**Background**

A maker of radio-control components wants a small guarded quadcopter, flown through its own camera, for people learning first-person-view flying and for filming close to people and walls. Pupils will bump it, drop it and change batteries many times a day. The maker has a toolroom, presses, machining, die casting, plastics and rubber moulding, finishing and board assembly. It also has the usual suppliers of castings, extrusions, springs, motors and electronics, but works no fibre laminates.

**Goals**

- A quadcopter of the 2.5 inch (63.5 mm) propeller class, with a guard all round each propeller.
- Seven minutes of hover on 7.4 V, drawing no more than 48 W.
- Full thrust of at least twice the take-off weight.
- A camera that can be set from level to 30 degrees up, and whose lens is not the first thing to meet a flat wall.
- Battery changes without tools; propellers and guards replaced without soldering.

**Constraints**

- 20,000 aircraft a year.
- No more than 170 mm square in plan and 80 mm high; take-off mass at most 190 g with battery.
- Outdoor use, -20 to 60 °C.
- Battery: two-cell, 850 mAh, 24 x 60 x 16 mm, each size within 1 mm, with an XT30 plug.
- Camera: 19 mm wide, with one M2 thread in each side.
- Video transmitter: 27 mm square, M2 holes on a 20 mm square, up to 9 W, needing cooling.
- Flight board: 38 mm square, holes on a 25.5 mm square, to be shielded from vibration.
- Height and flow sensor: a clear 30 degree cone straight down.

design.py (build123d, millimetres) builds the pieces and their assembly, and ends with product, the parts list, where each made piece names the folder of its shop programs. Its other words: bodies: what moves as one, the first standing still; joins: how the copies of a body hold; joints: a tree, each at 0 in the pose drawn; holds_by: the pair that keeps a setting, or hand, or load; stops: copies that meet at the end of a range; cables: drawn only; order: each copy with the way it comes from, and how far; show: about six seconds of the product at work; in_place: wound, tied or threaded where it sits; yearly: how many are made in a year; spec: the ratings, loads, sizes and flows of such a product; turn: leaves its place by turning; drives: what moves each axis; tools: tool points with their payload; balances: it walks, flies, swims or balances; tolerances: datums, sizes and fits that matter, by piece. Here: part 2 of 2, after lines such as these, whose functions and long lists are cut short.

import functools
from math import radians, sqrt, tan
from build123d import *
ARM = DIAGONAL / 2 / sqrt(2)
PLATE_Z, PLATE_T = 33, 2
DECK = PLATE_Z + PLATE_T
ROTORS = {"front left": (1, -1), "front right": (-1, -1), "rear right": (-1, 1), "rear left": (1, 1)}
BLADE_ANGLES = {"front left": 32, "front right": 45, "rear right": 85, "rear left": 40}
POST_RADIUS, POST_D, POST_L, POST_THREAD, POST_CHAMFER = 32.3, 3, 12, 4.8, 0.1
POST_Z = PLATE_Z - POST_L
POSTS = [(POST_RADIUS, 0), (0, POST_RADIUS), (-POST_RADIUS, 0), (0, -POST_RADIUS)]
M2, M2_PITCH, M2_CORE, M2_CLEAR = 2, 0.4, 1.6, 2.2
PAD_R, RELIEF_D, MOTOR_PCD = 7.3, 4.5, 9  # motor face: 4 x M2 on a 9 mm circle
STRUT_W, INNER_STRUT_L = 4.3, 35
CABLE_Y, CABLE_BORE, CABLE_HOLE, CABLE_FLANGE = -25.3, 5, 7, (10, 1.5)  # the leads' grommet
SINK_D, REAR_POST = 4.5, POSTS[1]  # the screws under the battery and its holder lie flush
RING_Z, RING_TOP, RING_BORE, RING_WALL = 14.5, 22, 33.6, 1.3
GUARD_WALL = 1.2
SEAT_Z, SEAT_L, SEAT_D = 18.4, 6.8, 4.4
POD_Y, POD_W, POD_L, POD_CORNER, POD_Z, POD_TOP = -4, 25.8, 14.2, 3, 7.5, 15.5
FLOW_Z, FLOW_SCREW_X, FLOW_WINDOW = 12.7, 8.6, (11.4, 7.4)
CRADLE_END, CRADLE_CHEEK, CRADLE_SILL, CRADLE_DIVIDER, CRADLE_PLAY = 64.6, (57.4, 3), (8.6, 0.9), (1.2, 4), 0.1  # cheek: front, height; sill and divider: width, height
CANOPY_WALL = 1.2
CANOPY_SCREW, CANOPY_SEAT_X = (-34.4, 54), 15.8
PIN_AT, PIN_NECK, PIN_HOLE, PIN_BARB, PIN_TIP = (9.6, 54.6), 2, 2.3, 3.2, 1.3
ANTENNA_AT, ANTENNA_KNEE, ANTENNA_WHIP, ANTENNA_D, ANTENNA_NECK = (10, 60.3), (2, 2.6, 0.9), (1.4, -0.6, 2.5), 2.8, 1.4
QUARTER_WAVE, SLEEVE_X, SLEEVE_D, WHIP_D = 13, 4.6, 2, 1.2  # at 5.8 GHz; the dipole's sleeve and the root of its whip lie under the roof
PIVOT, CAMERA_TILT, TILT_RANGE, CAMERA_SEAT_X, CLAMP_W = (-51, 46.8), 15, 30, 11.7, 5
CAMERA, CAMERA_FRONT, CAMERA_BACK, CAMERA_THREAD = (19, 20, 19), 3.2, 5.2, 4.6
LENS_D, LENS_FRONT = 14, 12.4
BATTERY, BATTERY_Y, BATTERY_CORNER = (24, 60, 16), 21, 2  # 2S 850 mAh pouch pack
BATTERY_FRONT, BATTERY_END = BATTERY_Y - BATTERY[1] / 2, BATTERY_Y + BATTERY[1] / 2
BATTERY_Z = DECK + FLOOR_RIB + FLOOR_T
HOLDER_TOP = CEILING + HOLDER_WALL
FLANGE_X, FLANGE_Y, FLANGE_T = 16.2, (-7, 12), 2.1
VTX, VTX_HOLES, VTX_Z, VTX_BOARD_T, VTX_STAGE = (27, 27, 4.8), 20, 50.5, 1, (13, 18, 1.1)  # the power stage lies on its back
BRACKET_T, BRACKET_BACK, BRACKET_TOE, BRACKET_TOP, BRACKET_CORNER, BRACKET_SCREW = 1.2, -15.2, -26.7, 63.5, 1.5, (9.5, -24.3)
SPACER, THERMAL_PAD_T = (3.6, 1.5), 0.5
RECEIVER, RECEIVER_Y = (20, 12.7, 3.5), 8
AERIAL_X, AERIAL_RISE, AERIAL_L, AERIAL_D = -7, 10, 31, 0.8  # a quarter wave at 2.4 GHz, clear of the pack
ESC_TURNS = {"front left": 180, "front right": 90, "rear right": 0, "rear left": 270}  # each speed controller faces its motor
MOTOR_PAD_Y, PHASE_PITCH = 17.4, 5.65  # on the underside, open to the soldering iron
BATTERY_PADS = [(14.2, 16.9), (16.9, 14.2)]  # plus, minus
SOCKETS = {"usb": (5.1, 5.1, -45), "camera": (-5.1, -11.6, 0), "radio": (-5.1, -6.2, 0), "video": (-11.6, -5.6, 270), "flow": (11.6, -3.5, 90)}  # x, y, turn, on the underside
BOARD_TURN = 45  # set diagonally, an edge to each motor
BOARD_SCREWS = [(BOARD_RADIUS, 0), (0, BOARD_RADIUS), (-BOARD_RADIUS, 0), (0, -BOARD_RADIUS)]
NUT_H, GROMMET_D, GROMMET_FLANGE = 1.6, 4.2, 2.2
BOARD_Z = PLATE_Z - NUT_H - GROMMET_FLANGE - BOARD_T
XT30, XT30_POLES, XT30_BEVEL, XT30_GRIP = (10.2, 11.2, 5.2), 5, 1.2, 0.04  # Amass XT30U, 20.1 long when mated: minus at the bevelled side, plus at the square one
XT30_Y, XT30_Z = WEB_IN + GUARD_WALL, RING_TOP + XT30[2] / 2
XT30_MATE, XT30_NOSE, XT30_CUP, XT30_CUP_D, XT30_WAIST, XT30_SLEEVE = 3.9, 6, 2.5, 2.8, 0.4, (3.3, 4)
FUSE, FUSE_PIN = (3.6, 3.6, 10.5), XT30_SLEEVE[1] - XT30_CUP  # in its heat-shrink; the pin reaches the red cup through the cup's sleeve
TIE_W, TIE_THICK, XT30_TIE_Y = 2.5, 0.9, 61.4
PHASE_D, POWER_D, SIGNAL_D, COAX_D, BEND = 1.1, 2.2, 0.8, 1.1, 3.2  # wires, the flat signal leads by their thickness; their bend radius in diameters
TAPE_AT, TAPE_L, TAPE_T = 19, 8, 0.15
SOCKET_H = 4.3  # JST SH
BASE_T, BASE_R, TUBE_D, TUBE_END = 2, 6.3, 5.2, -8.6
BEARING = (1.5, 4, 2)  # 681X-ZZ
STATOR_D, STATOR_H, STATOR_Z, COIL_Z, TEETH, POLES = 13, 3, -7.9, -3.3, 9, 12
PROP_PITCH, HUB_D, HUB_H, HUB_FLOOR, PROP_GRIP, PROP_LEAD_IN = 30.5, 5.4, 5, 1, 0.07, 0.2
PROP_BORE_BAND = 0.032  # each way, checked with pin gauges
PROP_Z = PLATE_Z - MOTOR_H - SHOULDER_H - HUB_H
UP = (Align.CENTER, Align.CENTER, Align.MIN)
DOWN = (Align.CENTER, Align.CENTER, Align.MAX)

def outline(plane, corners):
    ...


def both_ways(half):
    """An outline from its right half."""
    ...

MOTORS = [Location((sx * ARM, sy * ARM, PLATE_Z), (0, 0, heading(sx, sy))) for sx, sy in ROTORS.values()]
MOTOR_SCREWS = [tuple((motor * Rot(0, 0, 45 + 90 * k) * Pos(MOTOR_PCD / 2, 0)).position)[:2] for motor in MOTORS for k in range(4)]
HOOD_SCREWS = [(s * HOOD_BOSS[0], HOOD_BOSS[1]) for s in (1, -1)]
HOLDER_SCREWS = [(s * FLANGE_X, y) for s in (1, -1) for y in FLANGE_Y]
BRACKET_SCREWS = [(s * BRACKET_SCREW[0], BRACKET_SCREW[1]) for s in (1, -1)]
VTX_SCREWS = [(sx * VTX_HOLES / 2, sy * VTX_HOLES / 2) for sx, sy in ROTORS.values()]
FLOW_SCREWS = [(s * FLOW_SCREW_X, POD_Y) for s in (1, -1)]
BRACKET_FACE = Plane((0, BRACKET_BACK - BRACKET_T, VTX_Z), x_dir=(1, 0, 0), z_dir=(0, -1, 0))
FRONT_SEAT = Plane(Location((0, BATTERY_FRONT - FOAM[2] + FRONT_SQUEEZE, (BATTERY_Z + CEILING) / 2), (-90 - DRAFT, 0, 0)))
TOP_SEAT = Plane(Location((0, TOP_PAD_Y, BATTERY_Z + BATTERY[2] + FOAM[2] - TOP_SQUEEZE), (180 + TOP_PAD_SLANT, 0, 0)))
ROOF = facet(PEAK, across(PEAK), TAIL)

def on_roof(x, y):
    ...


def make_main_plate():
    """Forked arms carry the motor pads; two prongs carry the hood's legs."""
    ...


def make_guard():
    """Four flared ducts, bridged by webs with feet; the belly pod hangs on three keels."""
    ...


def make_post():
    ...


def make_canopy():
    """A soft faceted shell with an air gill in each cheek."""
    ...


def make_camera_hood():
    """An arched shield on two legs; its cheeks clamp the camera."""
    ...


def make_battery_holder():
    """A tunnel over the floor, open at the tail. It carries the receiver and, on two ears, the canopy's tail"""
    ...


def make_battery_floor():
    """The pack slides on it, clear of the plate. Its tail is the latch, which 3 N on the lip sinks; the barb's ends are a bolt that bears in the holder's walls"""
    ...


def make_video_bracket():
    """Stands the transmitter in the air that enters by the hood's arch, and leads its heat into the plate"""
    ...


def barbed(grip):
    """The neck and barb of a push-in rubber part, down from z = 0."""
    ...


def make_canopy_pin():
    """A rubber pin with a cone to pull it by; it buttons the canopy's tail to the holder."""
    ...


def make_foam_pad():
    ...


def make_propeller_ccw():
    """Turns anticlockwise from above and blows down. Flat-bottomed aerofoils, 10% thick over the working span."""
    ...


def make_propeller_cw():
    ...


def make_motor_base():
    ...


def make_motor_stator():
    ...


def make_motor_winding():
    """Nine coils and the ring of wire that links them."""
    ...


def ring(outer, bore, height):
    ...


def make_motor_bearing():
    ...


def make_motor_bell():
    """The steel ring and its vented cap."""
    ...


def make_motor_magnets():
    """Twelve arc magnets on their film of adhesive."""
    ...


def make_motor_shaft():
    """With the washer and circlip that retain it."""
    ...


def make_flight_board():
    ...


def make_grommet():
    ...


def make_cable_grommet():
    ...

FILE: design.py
def make_camera():
    """Built round its pivot; it looks along -y."""
    with BuildPart() as camera:
        with BuildSketch(Plane.XZ.offset(-CAMERA_BACK)):
            RectangleRounded(CAMERA[0] - 0.6, CAMERA[2], 2)
        extrude(amount=CAMERA_BACK + CAMERA_FRONT)
        Cylinder(2, CAMERA[0], rotation=(0, 90, 0))
        with Locations(Plane.XZ):
            Cylinder(6, LENS_FRONT - 4, align=UP)
            with Locations((0, 0, LENS_FRONT)):
                Cylinder(LENS_D / 2, 4.5, align=DOWN)
            chamfer(camera.edges().sort_by(Axis.Y)[0], 0.4)
            with Locations((0, 0, LENS_FRONT)):
                Cylinder(LENS_D / 2 - 1.4, 1, align=DOWN, mode=Mode.SUBTRACT)
            with Locations((0, 0, LENS_FRONT - 1)):
                Cylinder(LENS_D / 2 - 1, 0.65, align=UP, mode=Mode.SUBTRACT)  # the bezel holds the front glass
            with Locations((0, 0, CAMERA_FRONT)), GridLocations(14, 14, 2, 2):
                Cylinder(1.1, 0.4, align=UP)
            with Locations((0, 2, -CAMERA_BACK)):
                Box(7, 3.5, CAMERA[1] - CAMERA_BACK - LENS_FRONT - 1.1, align=DOWN)
        for side in (Plane.YZ, -Plane.YZ):
            with Locations(side.offset(CAMERA[0] / 2)):
                Cylinder(M2 / 2, CAMERA_THREAD, align=DOWN, mode=Mode.SUBTRACT)
    return camera.part


def make_camera_lens():
    r = LENS_D / 2 - 1
    with BuildPart() as lens:
        with BuildSketch():
            with BuildLine():
                Polyline((0, -LENS_FRONT - 1.1), (0, 1 - LENS_FRONT), (r, 1 - LENS_FRONT), (r, 0.6 - LENS_FRONT))
                TangentArc((0, -LENS_FRONT - 1.1), (r, 0.6 - LENS_FRONT), tangent=(1, 0))
            make_face()
        revolve(axis=Axis.Y)
    return lens.part


def make_video_transmitter():
    with BuildPart() as vtx:
        with BuildSketch():
            RectangleRounded(*VTX[:2], 2.5)
            with GridLocations(VTX_HOLES, VTX_HOLES, 2, 2):
                Circle(M2_CLEAR / 2, mode=Mode.SUBTRACT)
        extrude(amount=VTX_BOARD_T)
        Box(14, 20, VTX[2] - VTX_STAGE[2], align=UP)
        Box(*VTX_STAGE, align=DOWN)
        with Locations((0, VTX[1] / 2 - 0.75, VTX_BOARD_T)):
            Box(3.5, 5.5, 2.6, align=UP)  # MMCX socket with the antenna's angle plug
        with Locations((0, 1.75 - VTX[1] / 2, VTX_BOARD_T)):
            Box(6, 3.5, 2.6, align=UP)
    return vtx.part


def make_thermal_pad():
    with BuildPart() as pad:
        Box(*VTX_STAGE[:2], THERMAL_PAD_T, align=UP)
    return pad.part


def make_spacer():
    return ring(SPACER[0], M2_CLEAR, SPACER[1])


def sleeve_mouth():
    """Where the dipole is fed, from its boot: inboard of the holder's ear."""
    return Vector(SLEEVE_X - ANTENNA_AT[0], -SLEEVE_D / 2, -CANOPY_WALL - SLEEVE_D / 2)


def make_video_antenna():
    """A half-wave sleeve dipole. Its whip passes the canopy's roof in a rubber boot."""
    with BuildPart() as antenna:
        revolve(outline(Plane.XZ, [*barbed(CANOPY_WALL), (PIN_BARB / 2, 0), (PIN_BARB / 2, 0.8), (1, 1.6), (0, 1.6)]), Axis.Z)
        with Locations(Plane(ANTENNA_KNEE, z_dir=(-ANTENNA_KNEE[0], -ANTENNA_KNEE[1], 0))):
            Cylinder(ANTENNA_NECK / 2, Vector(ANTENNA_KNEE[:2]).length, align=UP)
        whip = Vector(ANTENNA_WHIP).length
        with Locations(Plane(ANTENNA_KNEE, z_dir=ANTENNA_WHIP)):
            Sphere(ANTENNA_NECK / 2 + 0.1)
            Cone(ANTENNA_NECK / 2, ANTENNA_D / 2, whip / 3, align=UP)
            with Locations((0, 0, whip / 3)):
                Cylinder(ANTENNA_D / 2, whip * 2 / 3, align=UP)
        feed = sleeve_mouth()
        with Locations((feed.X / 2, 0, -CANOPY_WALL - PIN_TIP / 2)):
            Cylinder(WHIP_D / 2, -feed.X, rotation=(0, 90, 0))
        with Locations(Plane(feed + (0, SLEEVE_D, 0), z_dir=(0, -1, 0))):
            Cylinder(SLEEVE_D / 2, QUARTER_WAVE + SLEEVE_D, align=UP)
    return antenna.part


def make_receiver():
    with BuildPart() as receiver:
        Box(*RECEIVER, align=UP)
        fillet(receiver.edges().filter_by(Axis.Y), 1)
        root = Vector(AERIAL_X, RECEIVER[1] / 2 - 1, RECEIVER[2] / 2)
        with BuildLine() as aerial:
            FilletPolyline(root, (root.X, root.Y, AERIAL_RISE), (root.X, root.Y + AERIAL_RISE - RECEIVER[2] - AERIAL_L, AERIAL_RISE), radius=BEND * AERIAL_D)
        with BuildSketch(Plane(root)):
            Circle(AERIAL_D / 2)
        sweep(path=aerial.line)
    return receiver.part


def make_battery():
    """With its JST XH balance plug tucked against the rear end."""
    with BuildPart() as pack:
        Box(*BATTERY, align=UP)
        fillet(pack.edges(), BATTERY_CORNER)
        with Locations((0, BATTERY[1] / 2, BATTERY[2] - BATTERY_CORNER)):
            Box(9.8, 7.5, 4, align=(Align.MIN, Align.MIN, Align.MAX))
    return pack.part


def make_flow_module():
    with BuildPart() as module:
        with BuildSketch() as plan:
            Rectangle(22, 10.6)
            chamfer(plan.vertices(), 2.2)
            with GridLocations(2 * FLOW_SCREW_X, 0, 2, 1):
                Circle(M2_CLEAR / 2, mode=Mode.SUBTRACT)
        extrude(amount=1)
        with Locations((-2.2, 0)):
            Box(6.4, 6.4, 2, align=DOWN)
            Cylinder(2.6, 4.6, align=DOWN)
        with Locations((3.2, 0)):
            Box(2.8, 4.4, 3, align=DOWN)  # 940 nm laser and its receiver
        with Locations((0, 2.5, 1)):
            Box(6, 4.2, 2.9, align=UP)
    return module.part


def xt30(length, way):
    """An XT30 body from y = 0, with its two solder cups. Its bevelled side faces +x, where the black lead and the board's minus pad lie."""
    with BuildPart() as plug:
        with BuildSketch(Plane.XZ) as section:
            Rectangle(XT30[0], XT30[2])
            chamfer(section.vertices().group_by(Axis.X)[-1], XT30_BEVEL)
        extrude(amount=length, dir=(0, way, 0))
        with Locations(*[(s * XT30_POLES / 2, way * length, 0) for s in (1, -1)]):
            Cylinder(XT30_CUP_D / 2, 2 * XT30_CUP, rotation=(90, 0, 0))
    return plug.part


def make_power_plug():
    with BuildPart() as plug:
        add(xt30(XT30[1], -1))
        Box(XT30[0] - 2.4, 2 * XT30_NOSE, XT30[2] - 1.6, mode=Mode.SUBTRACT)
        with Locations(*[(0, XT30_TIE_Y - XT30_Y - XT30[1], s * XT30[2] / 2) for s in (1, -1)]):
            Box(XT30[0], TIE_W + 0.2, 2 * XT30_WAIST, mode=Mode.SUBTRACT)  # the grip's recesses, for the cradle's rib and the tie
    return plug.part


def make_battery_plug():
    with BuildPart() as plug:
        add(xt30(XT30_MATE, 1))
        Box(XT30[0] - 2.4 + XT30_GRIP, XT30_NOSE, XT30[2] - 1.6 + XT30_GRIP, align=(Align.CENTER, Align.MAX, Align.CENTER))
    return plug.part


def make_cup_sleeve():
    """Heat-shrink over a solder cup and its lead."""
    return ring(XT30_SLEEVE[0], XT30_CUP_D, XT30_SLEEVE[1])


def make_power_fuse():
    """Up from the end of the plug's red cup: the pin, then the fuse in its heat-shrink."""
    with BuildPart() as fuse:
        Cylinder(POWER_D / 2, FUSE_PIN, align=UP)
        with Locations((0, 0, FUSE_PIN)):
            Box(*FUSE, align=UP)
    return fuse.part


def make_plug_tie():
    """Drawn tight round the plug and its cradle, whose seat is z = 0."""
    side, top = XT30[0] / 2 + CRADLE_PLAY + GUARD_WALL, XT30[2] - XT30_WAIST
    loop = outline(Plane.XZ, both_ways([(side, -GUARD_WALL), (side, CRADLE_CHEEK[1]), (XT30[0] / 2, top)]))
    with BuildPart() as tie:
        extrude(offset(loop, TIE_THICK, mode=Mode.PRIVATE), TIE_W / 2, both=True)
        extrude(loop, TIE_W / 2, both=True, mode=Mode.SUBTRACT)
        with Locations((0, 0, -GUARD_WALL - TIE_THICK / 2)):
            Box(3.6, 4, 2.6, align=DOWN)
    return tie.part


def make_lead_tape():
    """Holds a motor's three leads up against their strut, clear of the propeller"""
    def section(grow):
        return both_ways([(1.6 * PHASE_D + grow, -PHASE_D - 0.1 - grow), (STRUT_W / 2 + grow, -grow), (STRUT_W / 2 + grow, PLATE_T - 0.2)])
    with BuildPart() as tape:
        extrude(outline(Plane.YZ, section(TAPE_T)), TAPE_L / 2, both=True)
        extrude(outline(Plane.YZ, section(0)), TAPE_L / 2, both=True, mode=Mode.SUBTRACT)
    return tape.part


# ---------------------------------------------------------------- fasteners

def domed_head(d, rim, height, top):
    with BuildPart() as head:
        with BuildSketch(Plane.XZ):
            with BuildLine():
                Polyline((top / 2, height), (0, height), (0, 0), (d / 2, 0), (d / 2, rim))
                RadiusArc((top / 2, height), (d / 2, rim), d / 2.5)
            make_face()
        revolve(axis=Axis.Z)
    return head.part


def button_screw(length):
    with BuildPart() as screw:
        Cylinder(M2 / 2, length, align=DOWN)
        chamfer(screw.edges().sort_by(Axis.Z)[0], 0.24)
        add(domed_head(3.5, 0.3, 1.3, 2))
        with BuildSketch(Plane.XY.offset(1.3)):
            RegularPolygon(1.5 / 2, 6, major_radius=False)
        extrude(amount=-0.9, mode=Mode.SUBTRACT)
    return screw.part


def make_motor_screw():
    return button_screw(4)


def make_frame_screw():
    return button_screw(6)


def pan_screw(length):
    with BuildPart() as screw:
        revolve(outline(Plane.XZ, [(0, 0), (1, 0), (1, 1.6 - length), (0.2, -length), (0, -length)]), Axis.Z)
        add(domed_head(3.8, 0.8, 1.66, 2.6))
        with Locations((0, 0, 1.66)), PolarLocations(0, 2, 0, 180):
            Box(2, 0.5, 1, align=DOWN, mode=Mode.SUBTRACT)
    return screw.part


def make_tapping_screw():
    return pan_screw(6)


def make_deck_screw():
    return pan_screw(8)


def countersunk_screw(length):
    with BuildPart() as screw:
        revolve(outline(Plane.XZ, [(0, 0), (2.24, 0), (1, -1.24), (1, 0.2 - length), (0.8, -length), (0, -length)]), Axis.Z)
        with BuildSketch():
            RegularPolygon(1.3 / 2, 6, major_radius=False)
        extrude(amount=-0.9, mode=Mode.SUBTRACT)
    return screw.part


def make_board_screw():
    return countersunk_screw(12)


def make_flush_screw():
    return countersunk_screw(6)


def nut(collar):
    with BuildPart() as part:
        with BuildSketch():
            RegularPolygon(2, 6, major_radius=False)
        extrude(amount=NUT_H)
        if collar:
            Cylinder(1.9, NUT_H + collar, align=UP)
        Hole(M2 / 2)
    return part.part


def make_nut():
    return nut(0)


def make_lock_nut():
    return nut(0.6)


# ---------------------------------------------------------------- places

FLIP = Rot(180, 0, 0)
SIDES = (Rot(0, 90, 0), Rot(0, -90, 0))
BOARD_PLACE = Location((0, 0, BOARD_Z), (0, 0, BOARD_TURN))
CAMERA_PLACE = Location((0, *PIVOT), (-CAMERA_TILT, 0, 0))
XT30_PLACE = Pos(0, XT30_Y + XT30[1], XT30_Z)
VTX_PLACE = BRACKET_FACE.offset(SPACER[1]).location
PROPELLERS = {name: Location((sx * ARM, sy * ARM, PROP_Z), (0, 0, BLADE_ANGLES[name])) for name, (sx, sy) in ROTORS.items()}

# ---------------------------------------------------------------- wiring

def lead(d, finish, *corners, ends_on="frame"):
    """A cable along straight runs, with each corner rounded."""
    points = [Vector(corner) for corner in corners]
    ways = [(b - a).normalized() for a, b in zip(points, points[1:])]
    stations = [("frame", points[0], ways[0])]
    for corner, before, after in zip(points[1:], ways, ways[1:]):
        setback = BEND * d * tan(radians(before.get_angle(after) / 2))
        stations += [("frame", corner - before * setback, before), ("frame", corner + after * setback, after)]
    stations.append((ends_on, points[-1], ways[-1]))
    return {"d": d, "finish": finish, "through": [[body, list(at), list(way)] for body, at, way in stations]}


def at(place, *point):
    return (place * Pos(*point)).position


def phase_leads(name, motor):
    """From the coils, along the underside of the inner strut, to the speed controller's three pads under the board's edge."""
    sx, sy = ROTORS[name]
    edge, hand, under = BOARD_PLACE * Rot(0, 0, ESC_TURNS[name]), sx * sy, -PHASE_D / 2 - 0.05
    leads = []
    for k in (-1, 0, 1):
        side = -k * (PHASE_D + 0.05)
        turn = at(motor, TAPE_AT + TAPE_L / 2 + 4.5 - 1.2 * hand * k, side, under)
        ends = [at(edge, -k * PHASE_PITCH, MOTOR_PAD_Y + ahead, -PHASE_D / 2) for ahead in (4.2, 0)]
        leads.append(lead(PHASE_D, "black rubber", at(motor, 5.6, side, COIL_Z), at(motor, 7.4, side, COIL_Z), at(motor, 11.5, side, under), turn, *ends))
    return leads


def from_socket(name):
    """The mouth of a socket under the board, and the point below it at which its lead turns."""
    return [at(BOARD_PLACE, *SOCKETS[name][:2], -SOCKET_H - drop) for drop in (0, 3.6)]


def power_leads(k, finish):
    """One pole: from the board past the rear post to the plug, the red by way of its fuse, and from the pack's plug round to the pack."""
    side, pad = 2 * k - 1, at(BOARD_PLACE, *BATTERY_PADS[k], 0)
    x, cup, top = side * XT30_POLES / 2, XT30_Y + XT30[1] + XT30_MATE, BATTERY_Z + BATTERY[2] - 2 * BATTERY_CORNER
    past, bight, tab = side * (POST_D + POWER_D + 1) / 2, cup + XT30_CUP + 1.4 * BEND * POWER_D, side * POWER_D / 2 - BATTERY[0] / 4
    return [lead(POWER_D, finish, pad, (past, 25.5, XT30_Z), (past, 35, XT30_Z), (x, 38.5, XT30_Z), (x, XT30_Y - XT30_CUP - (0 if k else FUSE_PIN + FUSE[2]), XT30_Z)),
            lead(POWER_D, finish, (x, cup + XT30_CUP, XT30_Z), (x, bight, XT30_Z), (tab, bight - 8, top), (tab, BATTERY_END, top))]


RISER_FOOT, OVER_VTX = 23.6, VTX_Z + VTX[1] / 2 + 1
CAMERA_RISER, VIDEO_RISER, RADIO_RISER = (0.6, CABLE_Y - 1.3), (-1.3, CABLE_Y - 0.4), (1.1, CABLE_Y + 0.4)  # side by side in the grommet
FLOW_PLUG, RECEIVER_Z = Vector(0, POD_Y + 2.5, FLOW_Z + 3.9), HOLDER_TOP + RECEIVER[2] / 2
ANTENNA_FEED = [at(on_roof(*ANTENNA_AT).location, *(sleeve_mouth() - (0, QUARTER_WAVE + ahead, 0))) for ahead in (5, 0)]
CABLES = [
    *[phase for name, motor in zip(ROTORS, MOTORS) for phase in phase_leads(name, motor)],
    *power_leads(0, "red rubber"), *power_leads(1, "black rubber"),
    # the camera's loop gives slack for its tilt
    lead(SIGNAL_D, "black rubber", *from_socket("camera"), (4.6, -20, 21), (*CAMERA_RISER, RISER_FOOT), (*CAMERA_RISER, 54), (0, CAMERA_RISER[1] - 8, 54),
         at(CAMERA_PLACE, 0, 16.4, 2), at(CAMERA_PLACE, 0, 6.5, 2), ends_on="camera"),
    lead(SIGNAL_D, "black rubber", *from_socket("video"), (-4.2, -19, 21), (*VIDEO_RISER, RISER_FOOT), (*VIDEO_RISER, DECK + 2), at(VTX_PLACE, VIDEO_RISER[0], 2.5 - VTX[1] / 2, VTX_BOARD_T + 2.6)),
    lead(SIGNAL_D, "black rubber", *from_socket("radio"), (2.2, -18, 20.6), (*RADIO_RISER, RISER_FOOT), (*RADIO_RISER, 42), (4.5, RADIO_RISER[1], OVER_VTX), (4.5, -11, OVER_VTX),
         (4.5, -4, RECEIVER_Z), (4.5, RECEIVER_Y - RECEIVER[1] / 2, RECEIVER_Z)),
    # 18 long, where the way round by a blade tip is 36; it is plugged in from below, beside the pod, once the guard is on
    lead(SIGNAL_D, "black rubber", *from_socket("flow"), (FLOW_PLUG.X, FLOW_PLUG.Y, BOARD_Z - SOCKET_H - 3.6), FLOW_PLUG),
    # the coax's bend gives the slack that lets the antenna out at the tail before the canopy is lifted
    lead(COAX_D, "black rubber", at(VTX_PLACE, 0, VTX[1] / 2 + 1, VTX_BOARD_T), (0, 8, OVER_VTX), (9, 16, 63), (-8, 24, 62), (-6, 33, 60.9), *ANTENNA_FEED),
]

# ---------------------------------------------------------------- product

def copies(piece, *numbers):
    return [f"{piece}-{n}" for n in numbers]


def span(piece, first, last):
    return copies(piece, *range(first, last + 1))


def made(folder, material, finish):
    return {"folder": folder, "material": material, "finish": finish}


def bought(name, material, finish, grams, *threads):
    return {"bought": name, "material": material, "finish": finish, "grams": grams, **({"threads": list(threads)} if threads else {})}


def m2(male, start, end):
    return {"male": male, "d": M2, "pitch": M2_PITCH, "from": list(start), "to": list(end)}


def put(names, way, travel):
    return {"put": names, "from": list(way), "travel": travel}


MOTOR = "brushless outrunner motor 1303, 10000 KV, 7.4 V 50 W, 9N12P, sensorless, 1.5 mm shaft"
FPV_CAMERA = "micro FPV camera 19 x 19 x 20, 1200 TVL, 2.1 mm lens, 5 to 27 V 0.6 W"
BOARD_PIGTAIL, PACK_PIGTAIL = "XT30U-M plug on 18 AWG leads, sleeved, 15 A, 30 A peak, with a 40 A fuse in the red lead", "XT30U-F plug on 18 AWG leads, sleeved, 15 A, 30 A peak"
ABOVE, BELOW, AHEAD, BEHIND, LEFT, RIGHT = (0, 0, 1), (0, 0, -1), (0, -1, 0), (0, 1, 0), (1, 0, 0), (-1, 0, 0)
PROPELLER_OF = dict(zip(ROTORS, ("Propeller CCW-1", "Propeller CW-1", "Propeller CCW-2", "Propeller CW-2")))
NUMBERED = list(enumerate(ROTORS, 1))


def fixed_part(n):
    return [f"Motor base-{n}", f"Motor stator-{n}", f"Motor winding-{n}", *copies("Motor bearing", 2 * n - 1, 2 * n)]


def turning_part(n):
    return [f"Motor bell-{n}", f"Motor magnets-{n}", f"Motor shaft-{n}"]


product = {
    "name": "FPV cinewhoop quadcopter drone",
    "yearly": 20000,
    "pieces": {
        "Main plate": made("main_plate", "aluminium 7075-T6", "#2c2d30 anodised aluminium"),
        "Guard": made("guard", "PA6-GF30", "#2e2f32 plastic"),
        "Canopy": made("canopy", "TPE", "#45474a plastic"),
        "Camera hood": made("camera_hood", "PC-ABS", "#45474a plastic"),
        "Battery holder": made("battery_holder", "PC-ABS", "black plastic"),
        "Battery floor": made("battery_floor", "PC-ABS", "black plastic"),
        "Video bracket": made("video_bracket", "aluminium 5052-H32", "#2c2d30 anodised aluminium"),
        "Post": made("post", "aluminium 7075-T6", "#38321c anodised aluminium"),
        "Canopy pin": made("canopy_pin", "silicone", "black rubber"),
        "Foam pad": made("foam_pad", "foam", "black foam"),
        "Propeller CCW": made("propeller_ccw", "PA6", "#9a9a9e plastic"),
        "Propeller CW": made("propeller_cw", "PA6", "#9a9a9e plastic"),
        "Flight board": made("flight_board", "FR4", "black plastic"),
        "Motor base": bought(MOTOR, "aluminium 7075-T6", "black paint", 0.5, *[m2(False, (x, y, 0), (x, y, -BASE_T)) for x, y, _ in (p.position for p in PolarLocations(MOTOR_PCD / 2, 4, 45))]),
        "Motor stator": bought(MOTOR, "electrical steel M270-35A", "dark grey paint", 1.2),
        "Motor winding": bought(MOTOR, "copper", "copper", 1.3),
        "Motor bearing": bought(MOTOR, "bearing steel 100Cr6", "steel", 0.13),
        "Motor bell": bought(MOTOR, "mild steel S235", "#1b1b1d paint", 1.6),
        "Motor magnets": bought(MOTOR, "sintered steel", "nickel", 1.0),
        "Motor shaft": bought(MOTOR, "stainless steel 420", "steel", 0.24),
        "Camera": bought(FPV_CAMERA, "ABS", "black plastic", 5.5, *[m2(False, (s * CAMERA[0] / 2, 0, 0), (s * (CAMERA[0] / 2 - CAMERA_THREAD), 0, 0)) for s in (1, -1)]),
        "Camera lens": bought(FPV_CAMERA, "glass", "#0c102c plastic", 0.4),
        "Video transmitter": bought("5.8 GHz video transmitter 27 x 27 x 4.8, 50 to 600 mW, 7 to 24 V, MMCX", "FR4", "#1d2a4a plastic", 4.5),
        "Thermal pad": bought("silicone thermal gap pad 13 x 18 x 0.5, 3 W/mK", "silicone", "grey rubber", 0.3),
        "Spacer": bought("nylon spacer for M2, 3.6 x 1.5", "PA6", "black plastic", 0.01),
        "Video antenna": bought("5.8 GHz sleeve dipole antenna, 26 long, in a rubber boot, MMCX lead", "rubber", "black rubber", 0.9),
        "Receiver": bought("2.4 GHz 8-channel SBUS radio receiver with wire aerial, self-adhesive, 3 to 6 V 0.2 W", "FR4", "black plastic", 2),
        "Flow sensor": bought("optical flow and 940 nm laser ranging sensor module, 5 V 0.35 W, UART", "FR4", "black plastic", 1.8),
        "Battery": bought("LiPo battery pack 2S 7.4 V 0.85 Ah 35C, with balance lead", "PET", "#1c1c1e plastic", 44),
        "Battery plug": bought(PACK_PIGTAIL, "PA6", "yellow plastic", 1.0),
        "Battery plug sleeve": bought(PACK_PIGTAIL, "HDPE", "black rubber", 0.02),
        "Power plug": bought(BOARD_PIGTAIL, "PA6", "yellow plastic", 0.9),
        "Power plug sleeve": bought(BOARD_PIGTAIL, "HDPE", "black rubber", 0.02),
        "Power fuse": bought(BOARD_PIGTAIL, "FR4", "black plastic", 0.4),
        "Plug tie": bought("cable tie 2.5 x 100", "PA6", "black plastic", 0.13),
        "Lead tape": bought("self-adhesive acetate cloth tape, 8 wide", "fabric", "black fabric", 0.015),
        "Grommet": bought("M2 anti-vibration grommet for a 3 mm hole", "silicone", "blue rubber", 0.05),
        "Cable grommet": bought("cable grommet, 5 bore, for a 7 hole in 2 sheet", "rubber EPDM", "black rubber", 0.2),
        "Motor screw": bought("button head socket screw M2x4, with nylon locking patch", "stainless steel 304", "stainless steel", 0.14, m2(True, (0, 0, 0), (0, 0, -4))),
        "Frame screw": bought("button head socket screw M2x6, with nylon locking patch", "stainless steel 304", "stainless steel", 0.19, m2(True, (0, 0, 0), (0, 0, -6))),
        "Tapping screw": {"bought": "TAPPING 2x6"},
        "Deck screw": {"bought": "TAPPING 2x8"},
        "Board screw": {"bought": "ISO10642 M2x12"},
        "Flush screw": bought("countersunk socket screw M2x6, with nylon locking patch", "stainless steel 304", "stainless steel", 0.16, m2(True, (0, 0, -1.24), (0, 0, -6))),
        "Nut": {"bought": "ISO4032 M2"},
        "Lock nut": {"bought": "ISO10511 M2"},
    },
    "bodies": {
        "frame": ["Main plate-1"],
        **{f"{name} rotor": [*turning_part(n), PROPELLER_OF[name]] for n, name in NUMBERED},
        "camera": ["Camera-1", "Camera lens-1", *span("Frame screw", 8, 9)],
    },
    "joins": [
        *[[PROPELLER_OF[name], f"Motor shaft-{n}", "press"] for n, name in NUMBERED],
        *[[name, "Flight board-1", "snap"] for name in span("Grommet", 1, 4)],
        *[[name, "Battery holder-1", "snap"] for name in span("Canopy pin", 1, 2)],
        ["Video antenna-1", "Canopy-1", "snap"], ["Cable grommet-1", "Main plate-1", "snap"],
        ["Battery-1", "Battery floor-1", "snap"],
        ["Battery plug-1", "Power plug-1", "press"],
        *[[name, "Main plate-1", "glue"] for name in span("Lead tape", 1, 4)],  # stuck on by their own adhesive backing
        *[[name, "Battery holder-1", "glue"] for name in [*span("Foam pad", 1, 2), "Receiver-1"]],  # likewise
        ["Thermal pad-1", "Video bracket-1", "glue"],  # by its own tack
        ["Plug tie-1", "Guard-1", "tie"], ["Plug tie-1", "Power plug-1", "tie"],
    ],
    "joints": [
        *[{"name": f"{name} rotor", "type": "hinge", "on": "frame", "moves": f"{name} rotor", "at": [sx * ARM, sy * ARM, PLATE_Z + TUBE_END / 2], "axis": [0, 0, 1]} for name, (sx, sy) in ROTORS.items()],
        {"name": "camera tilt", "type": "hinge", "on": "frame", "moves": "camera", "at": [0, *PIVOT], "axis": [-1, 0, 0], "range": [-CAMERA_TILT, TILT_RANGE - CAMERA_TILT], "holds_by": ["Camera hood-1", "Camera-1"]},
    ],
    "stops": [{"joint": "camera tilt", "at": at, "between": ["Camera-1", "Camera hood-1"]} for at in (-CAMERA_TILT, TILT_RANGE - CAMERA_TILT)],
    # 0.95 mN m an ampere: 4.2 A lasting, 7.3 A peak. It hovers at about 22,000 rpm and 2.8 A; the peak gives 35,000 rpm and 115 g standing, and 48,000 rpm in fast flight.
    "drives": [{"joint": f"{name} rotor", "by": [f"Motor stator-{n}", f"Motor bell-{n}"], "rated": 0.004, "peak": 0.007, "speed": 288000} for n, name in NUMBERED],
    "tools": [{"on": "Camera-1", "at": list((CAMERA_PLACE * Pos(0, -LENS_FRONT, 0)).position), "payload_kg": 0}],
    "balances": True,  # it flies
    "tolerances": {name: {"features": [{"at": [0, 0, HUB_H / 2], "size": [-PROP_BORE_BAND, PROP_BORE_BAND]}]} for name in ("Propeller CCW", "Propeller CW")},
    # Battery rail: the 2S pack, 7.4 V, 6.5 A in hover, through the sleeved XT30 pair (the isolator) and 18 AWG leads to the board, which carries 330 uF, a surge diode and a 1 mOhm shunt.
    # From the shunt and the pack's voltage the controller caps the throttle at 7.3 A a motor and 28 A in all, under the 30 A of pack and plug.
    # The 40 A fuse at the board's plug carries all 28 A and opens on a short. As is usual in such aircraft, nothing else can cut the pack off in flight: the board lands it under 6.8 V, and the pack is charged outside on a balance charger.
    # 5 V, 2 A, from the board's step-down: camera 0.12 A, receiver 0.04 A, flow sensor 0.07 A. 9 V, 1 A, from its step-up behind a 3 A fuse: video transmitter 0.5 to 1 A. 3.3 V, 0.5 A: logic.
    # Each motor: its own sensorless bridge of six 12 A N-FETs behind a gate driver, by three 26 AWG leads. It brakes electrically, and a blocked rotor makes the board stop all four; no holding brake, no encoder.
    # Camera: three cores to J3, through the overlay chip, four cores from J4 to the transmitter, coax to the antenna. The fourth core keeps the transmitter at 50 mW until the aircraft is armed.
    # Receiver: three cores to J5 (SBUS; its arming switch and loss of link stop all four bridges). Flow sensor: four cores to J6 (UART), in a five-way plug that cannot enter the 9 V of the four-way J4.
    # Gyro and barometer are on the board.
    "cables": CABLES,
    "order": [
        {"put": ["Main plate-1"]},
        put(span("Board screw", 1, 4), ABOVE, 15), put(span("Nut", 1, 4), BELOW, 12),
        put(span("Post", 1, 4), BELOW, 15), put([*span("Frame screw", 1, 3), "Flush screw-1"], ABOVE, 10),
        *[put(fixed_part(n) + turning_part(n), BELOW, 20) for n, _ in NUMBERED],
        put(span("Motor screw", 1, 16), ABOVE, 10),
        # The power pigtail is soldered into the board beforehand. The motor leads are laid on its pads and soldered from below once it is locked on;
        # the signal leads are plugged as their units are fitted
        {"group": "board", "steps": [{"put": ["Flight board-1"]}, put(span("Grommet", 1, 4), ABOVE, 6)]},
        put(["@board"], BELOW, 20), put(span("Lock nut", 1, 4), BELOW, 10), put(span("Lead tape", 1, 4), BELOW, 5),
        put(["Cable grommet-1"], ABOVE, 10), put(["Battery floor-1"], ABOVE, 10),
        {"group": "bay", "steps": [{"put": ["Battery holder-1"]}, put(["Foam pad-1"], BEHIND, 75), put(["Foam pad-2"], BELOW, 25), put(["Receiver-1"], ABOVE, 10)]},
        put(["@bay"], ABOVE, 10), put(span("Frame screw", 10, 13), ABOVE, 25),
        {"group": "video", "steps": [{"put": ["Video bracket-1"]}, put(["Thermal pad-1", *span("Spacer", 1, 4)], AHEAD, 12), put(["Video transmitter-1"], AHEAD, 12), put(span("Motor screw", 17, 20), AHEAD, 12)]},
        put(["@video"], ABOVE, 35), put(span("Motor screw", 21, 22), ABOVE, 35),
        {"group": "nose", "steps": [{"put": ["Camera hood-1"]}, {**put(["Camera-1", "Camera lens-1"], BELOW, 30), "turn": {"at": [0, *PIVOT], "axis": [1, 0, 0], "angle": CAMERA_TILT}},
                                    put(["Frame screw-8"], LEFT, 10), put(["Frame screw-9"], RIGHT, 10)]},
        put(["@nose"], ABOVE, 35), put(span("Deck screw", 1, 2), BELOW, 20),
        {"group": "guard", "steps": [{"put": ["Guard-1"]}, put(["Flow sensor-1"], ABOVE, 20), put(span("Tapping screw", 1, 2), ABOVE, 20)]},
        put(["@guard"], BELOW, 15), put(span("Frame screw", 4, 7), BELOW, 25),
        {"put": ["Power plug-1", *span("Power plug sleeve", 1, 2), "Power fuse-1"], "path": [[0, 0, 4], [0, 25, 0]]}, {"put": ["Plug tie-1"], "in_place": "tied"},
        put(["Canopy-1"], ABOVE, 40), put(["Tapping screw-3"], LEFT, 10), put(["Tapping screw-4"], RIGHT, 10),
        put(["Video antenna-1"], on_roof(*ANTENNA_AT).y_dir, 20), put(span("Canopy pin", 1, 2), ROOF.z_dir, 10),
        put(list(PROPELLER_OF.values()), BELOW, 25),
        put(["Battery-1"], BEHIND, 85), put(["Battery plug-1", *span("Battery plug sleeve", 1, 2)], BEHIND, 15),
    ],
    "show": [
        {"move": {"camera tilt": -CAMERA_TILT}, "seconds": 0.6},
        {"move": {"camera tilt": TILT_RANGE - CAMERA_TILT}, "seconds": 0.9},
        {"move": {"camera tilt": 0, **{f"{name} rotor": -sx * sy * 360 for name, (sx, sy) in ROTORS.items()}}, "seconds": 1.2},
        {"move": {f"{name} rotor": -sx * sy * 3600 for name, (sx, sy) in ROTORS.items()}, "seconds": 3.3, "steady": True},
    ],
    "spec": {"size": [153, 153, 70], "grams": 165, "volts": 7.4, "watts": 48, "run_hours": 0.117, "use": "outdoor", "celsius": [-20, 60]},
}

if __name__ == "__main__":
    frame_screw, tapping_screw, foam_pad, tape = make_frame_screw(), make_tapping_screw(), make_foam_pad(), make_lead_tape()
    post, pin, ccw, cw, motor_screw = make_post(), make_canopy_pin(), make_propeller_ccw(), make_propeller_cw(), make_motor_screw()
    base, stator, winding, bearing = make_motor_base(), make_motor_stator(), make_motor_winding(), make_motor_bearing()
    bell, magnets, shaft = make_motor_bell(), make_motor_magnets(), make_motor_shaft()
    grommet, board_screw, deck_screw, plain_nut, lock_nut = make_grommet(), make_board_screw(), make_deck_screw(), make_nut(), make_lock_nut()
    spacer, sleeve = make_spacer(), make_cup_sleeve()
    assembly = Compound(children=[
        Pos(0, 0, PLATE_Z) * make_main_plate(),  # Main plate-1
        Pos(0, 0, 0) * make_guard(),  # Guard-1
        Pos(0, 0, 0) * make_canopy(),  # Canopy-1
        Pos(0, 0, 0) * make_camera_hood(),  # Camera hood-1
        Pos(0, 0, 0) * make_battery_holder(),  # Battery holder-1
        Pos(0, 0, 0) * make_battery_floor(),  # Battery floor-1
        Pos(0, 0, 0) * make_video_bracket(),  # Video bracket-1
        *[Pos(x, y, POST_Z) * post for x, y in POSTS],  # Post
        *[on_roof(s * PIN_AT[0], PIN_AT[1]).location * pin for s in (1, -1)],  # Canopy pin
        *[place * base for place in MOTORS],  # Motor base
        *[place * stator for place in MOTORS],  # Motor stator
        *[place * winding for place in MOTORS],  # Motor winding
        *[place * Pos(0, 0, z) * bearing for place in MOTORS for z in (-BEARING[2], TUBE_END)],  # Motor bearing
        *[place * bell for place in MOTORS],  # Motor bell
        *[place * magnets for place in MOTORS],  # Motor magnets
        *[place * shaft for place in MOTORS],  # Motor shaft
        *[PROPELLERS[name] * ccw for name in ("front left", "rear right")],  # Propeller CCW
        *[PROPELLERS[name] * cw for name in ("front right", "rear left")],  # Propeller CW
        CAMERA_PLACE * make_camera(),  # Camera-1
        CAMERA_PLACE * make_camera_lens(),  # Camera lens-1
        BOARD_PLACE * make_flight_board(),  # Flight board-1
        *[Pos(x, y, BOARD_Z) * grommet for x, y in BOARD_SCREWS],  # Grommet
        Pos(0, CABLE_Y, PLATE_Z) * make_cable_grommet(),  # Cable grommet-1
        BRACKET_FACE.location * make_thermal_pad(),  # Thermal pad-1
        *[BRACKET_FACE.location * Pos(x, y) * spacer for x, y in VTX_SCREWS],  # Spacer
        VTX_PLACE * make_video_transmitter(),  # Video transmitter-1
        on_roof(*ANTENNA_AT).location * make_video_antenna(),  # Video antenna-1
        Pos(0, RECEIVER_Y, HOLDER_TOP) * make_receiver(),  # Receiver-1
        Pos(0, POD_Y, FLOW_Z) * make_flow_module(),  # Flow sensor-1
        Pos(0, BATTERY_Y, BATTERY_Z) * make_battery(),  # Battery-1
        XT30_PLACE * make_battery_plug(),  # Battery plug-1
        XT30_PLACE * make_power_plug(),  # Power plug-1
        *[XT30_PLACE * Location((s * XT30_POLES / 2, XT30_MATE), (-90, 0, 0)) * sleeve for s in (1, -1)],  # Battery plug sleeve
        *[XT30_PLACE * Location((s * XT30_POLES / 2, -XT30[1]), (90, 0, 0)) * sleeve for s in (1, -1)],  # Power plug sleeve
        XT30_PLACE * Location((-XT30_POLES / 2, -XT30[1] - XT30_CUP), (90, 0, 0)) * make_power_fuse(),  # Power fuse-1
        Pos(0, XT30_TIE_Y, RING_TOP) * make_plug_tie(),  # Plug tie-1
        *[seat.location * foam_pad for seat in (FRONT_SEAT, TOP_SEAT)],  # Foam pad
        *[place * Pos(TAPE_AT, 0) * tape for place in MOTORS],  # Lead tape
        *[Pos(x, y, DECK) * motor_screw for x, y in MOTOR_SCREWS],  # Motor screw
        *[VTX_PLACE * Pos(x, y, VTX_BOARD_T) * motor_screw for x, y in VTX_SCREWS],  # Motor screw
        *[Pos(x, y, DECK + BRACKET_T) * motor_screw for x, y in BRACKET_SCREWS],  # Motor screw
        Pos(*REAR_POST, DECK) * make_flush_screw(),  # Flush screw-1
        *[Pos(x, y, DECK) * frame_screw for x, y in POSTS if (x, y) != REAR_POST],  # Frame screw
        *[Pos(x, y, SEAT_Z) * FLIP * frame_screw for x, y in POSTS],  # Frame screw
        *[CAMERA_PLACE * side * Pos(0, 0, CAMERA_SEAT_X) * frame_screw for side in SIDES],  # Frame screw
        *[Pos(x, y, BATTERY_Z + FLANGE_T) * frame_screw for x, y in HOLDER_SCREWS],  # Frame screw
        *[Pos(x, y, PLATE_Z) * FLIP * deck_screw for x, y in HOOD_SCREWS],  # Deck screw
        *[Pos(x, y, FLOW_Z + 1) * tapping_screw for x, y in FLOW_SCREWS],  # Tapping screw
        *[Pos(0, *CANOPY_SCREW) * side * Pos(0, 0, CANOPY_SEAT_X) * tapping_screw for side in SIDES],  # Tapping screw
        *[Pos(x, y, DECK) * board_screw for x, y in BOARD_SCREWS],  # Board screw
        *[Pos(x, y, PLATE_Z) * FLIP * plain_nut for x, y in BOARD_SCREWS],  # Nut
        *[Pos(x, y, BOARD_Z - GROMMET_FLANGE) * FLIP * lock_nut for x, y in BOARD_SCREWS],  # Lock nut
    ])
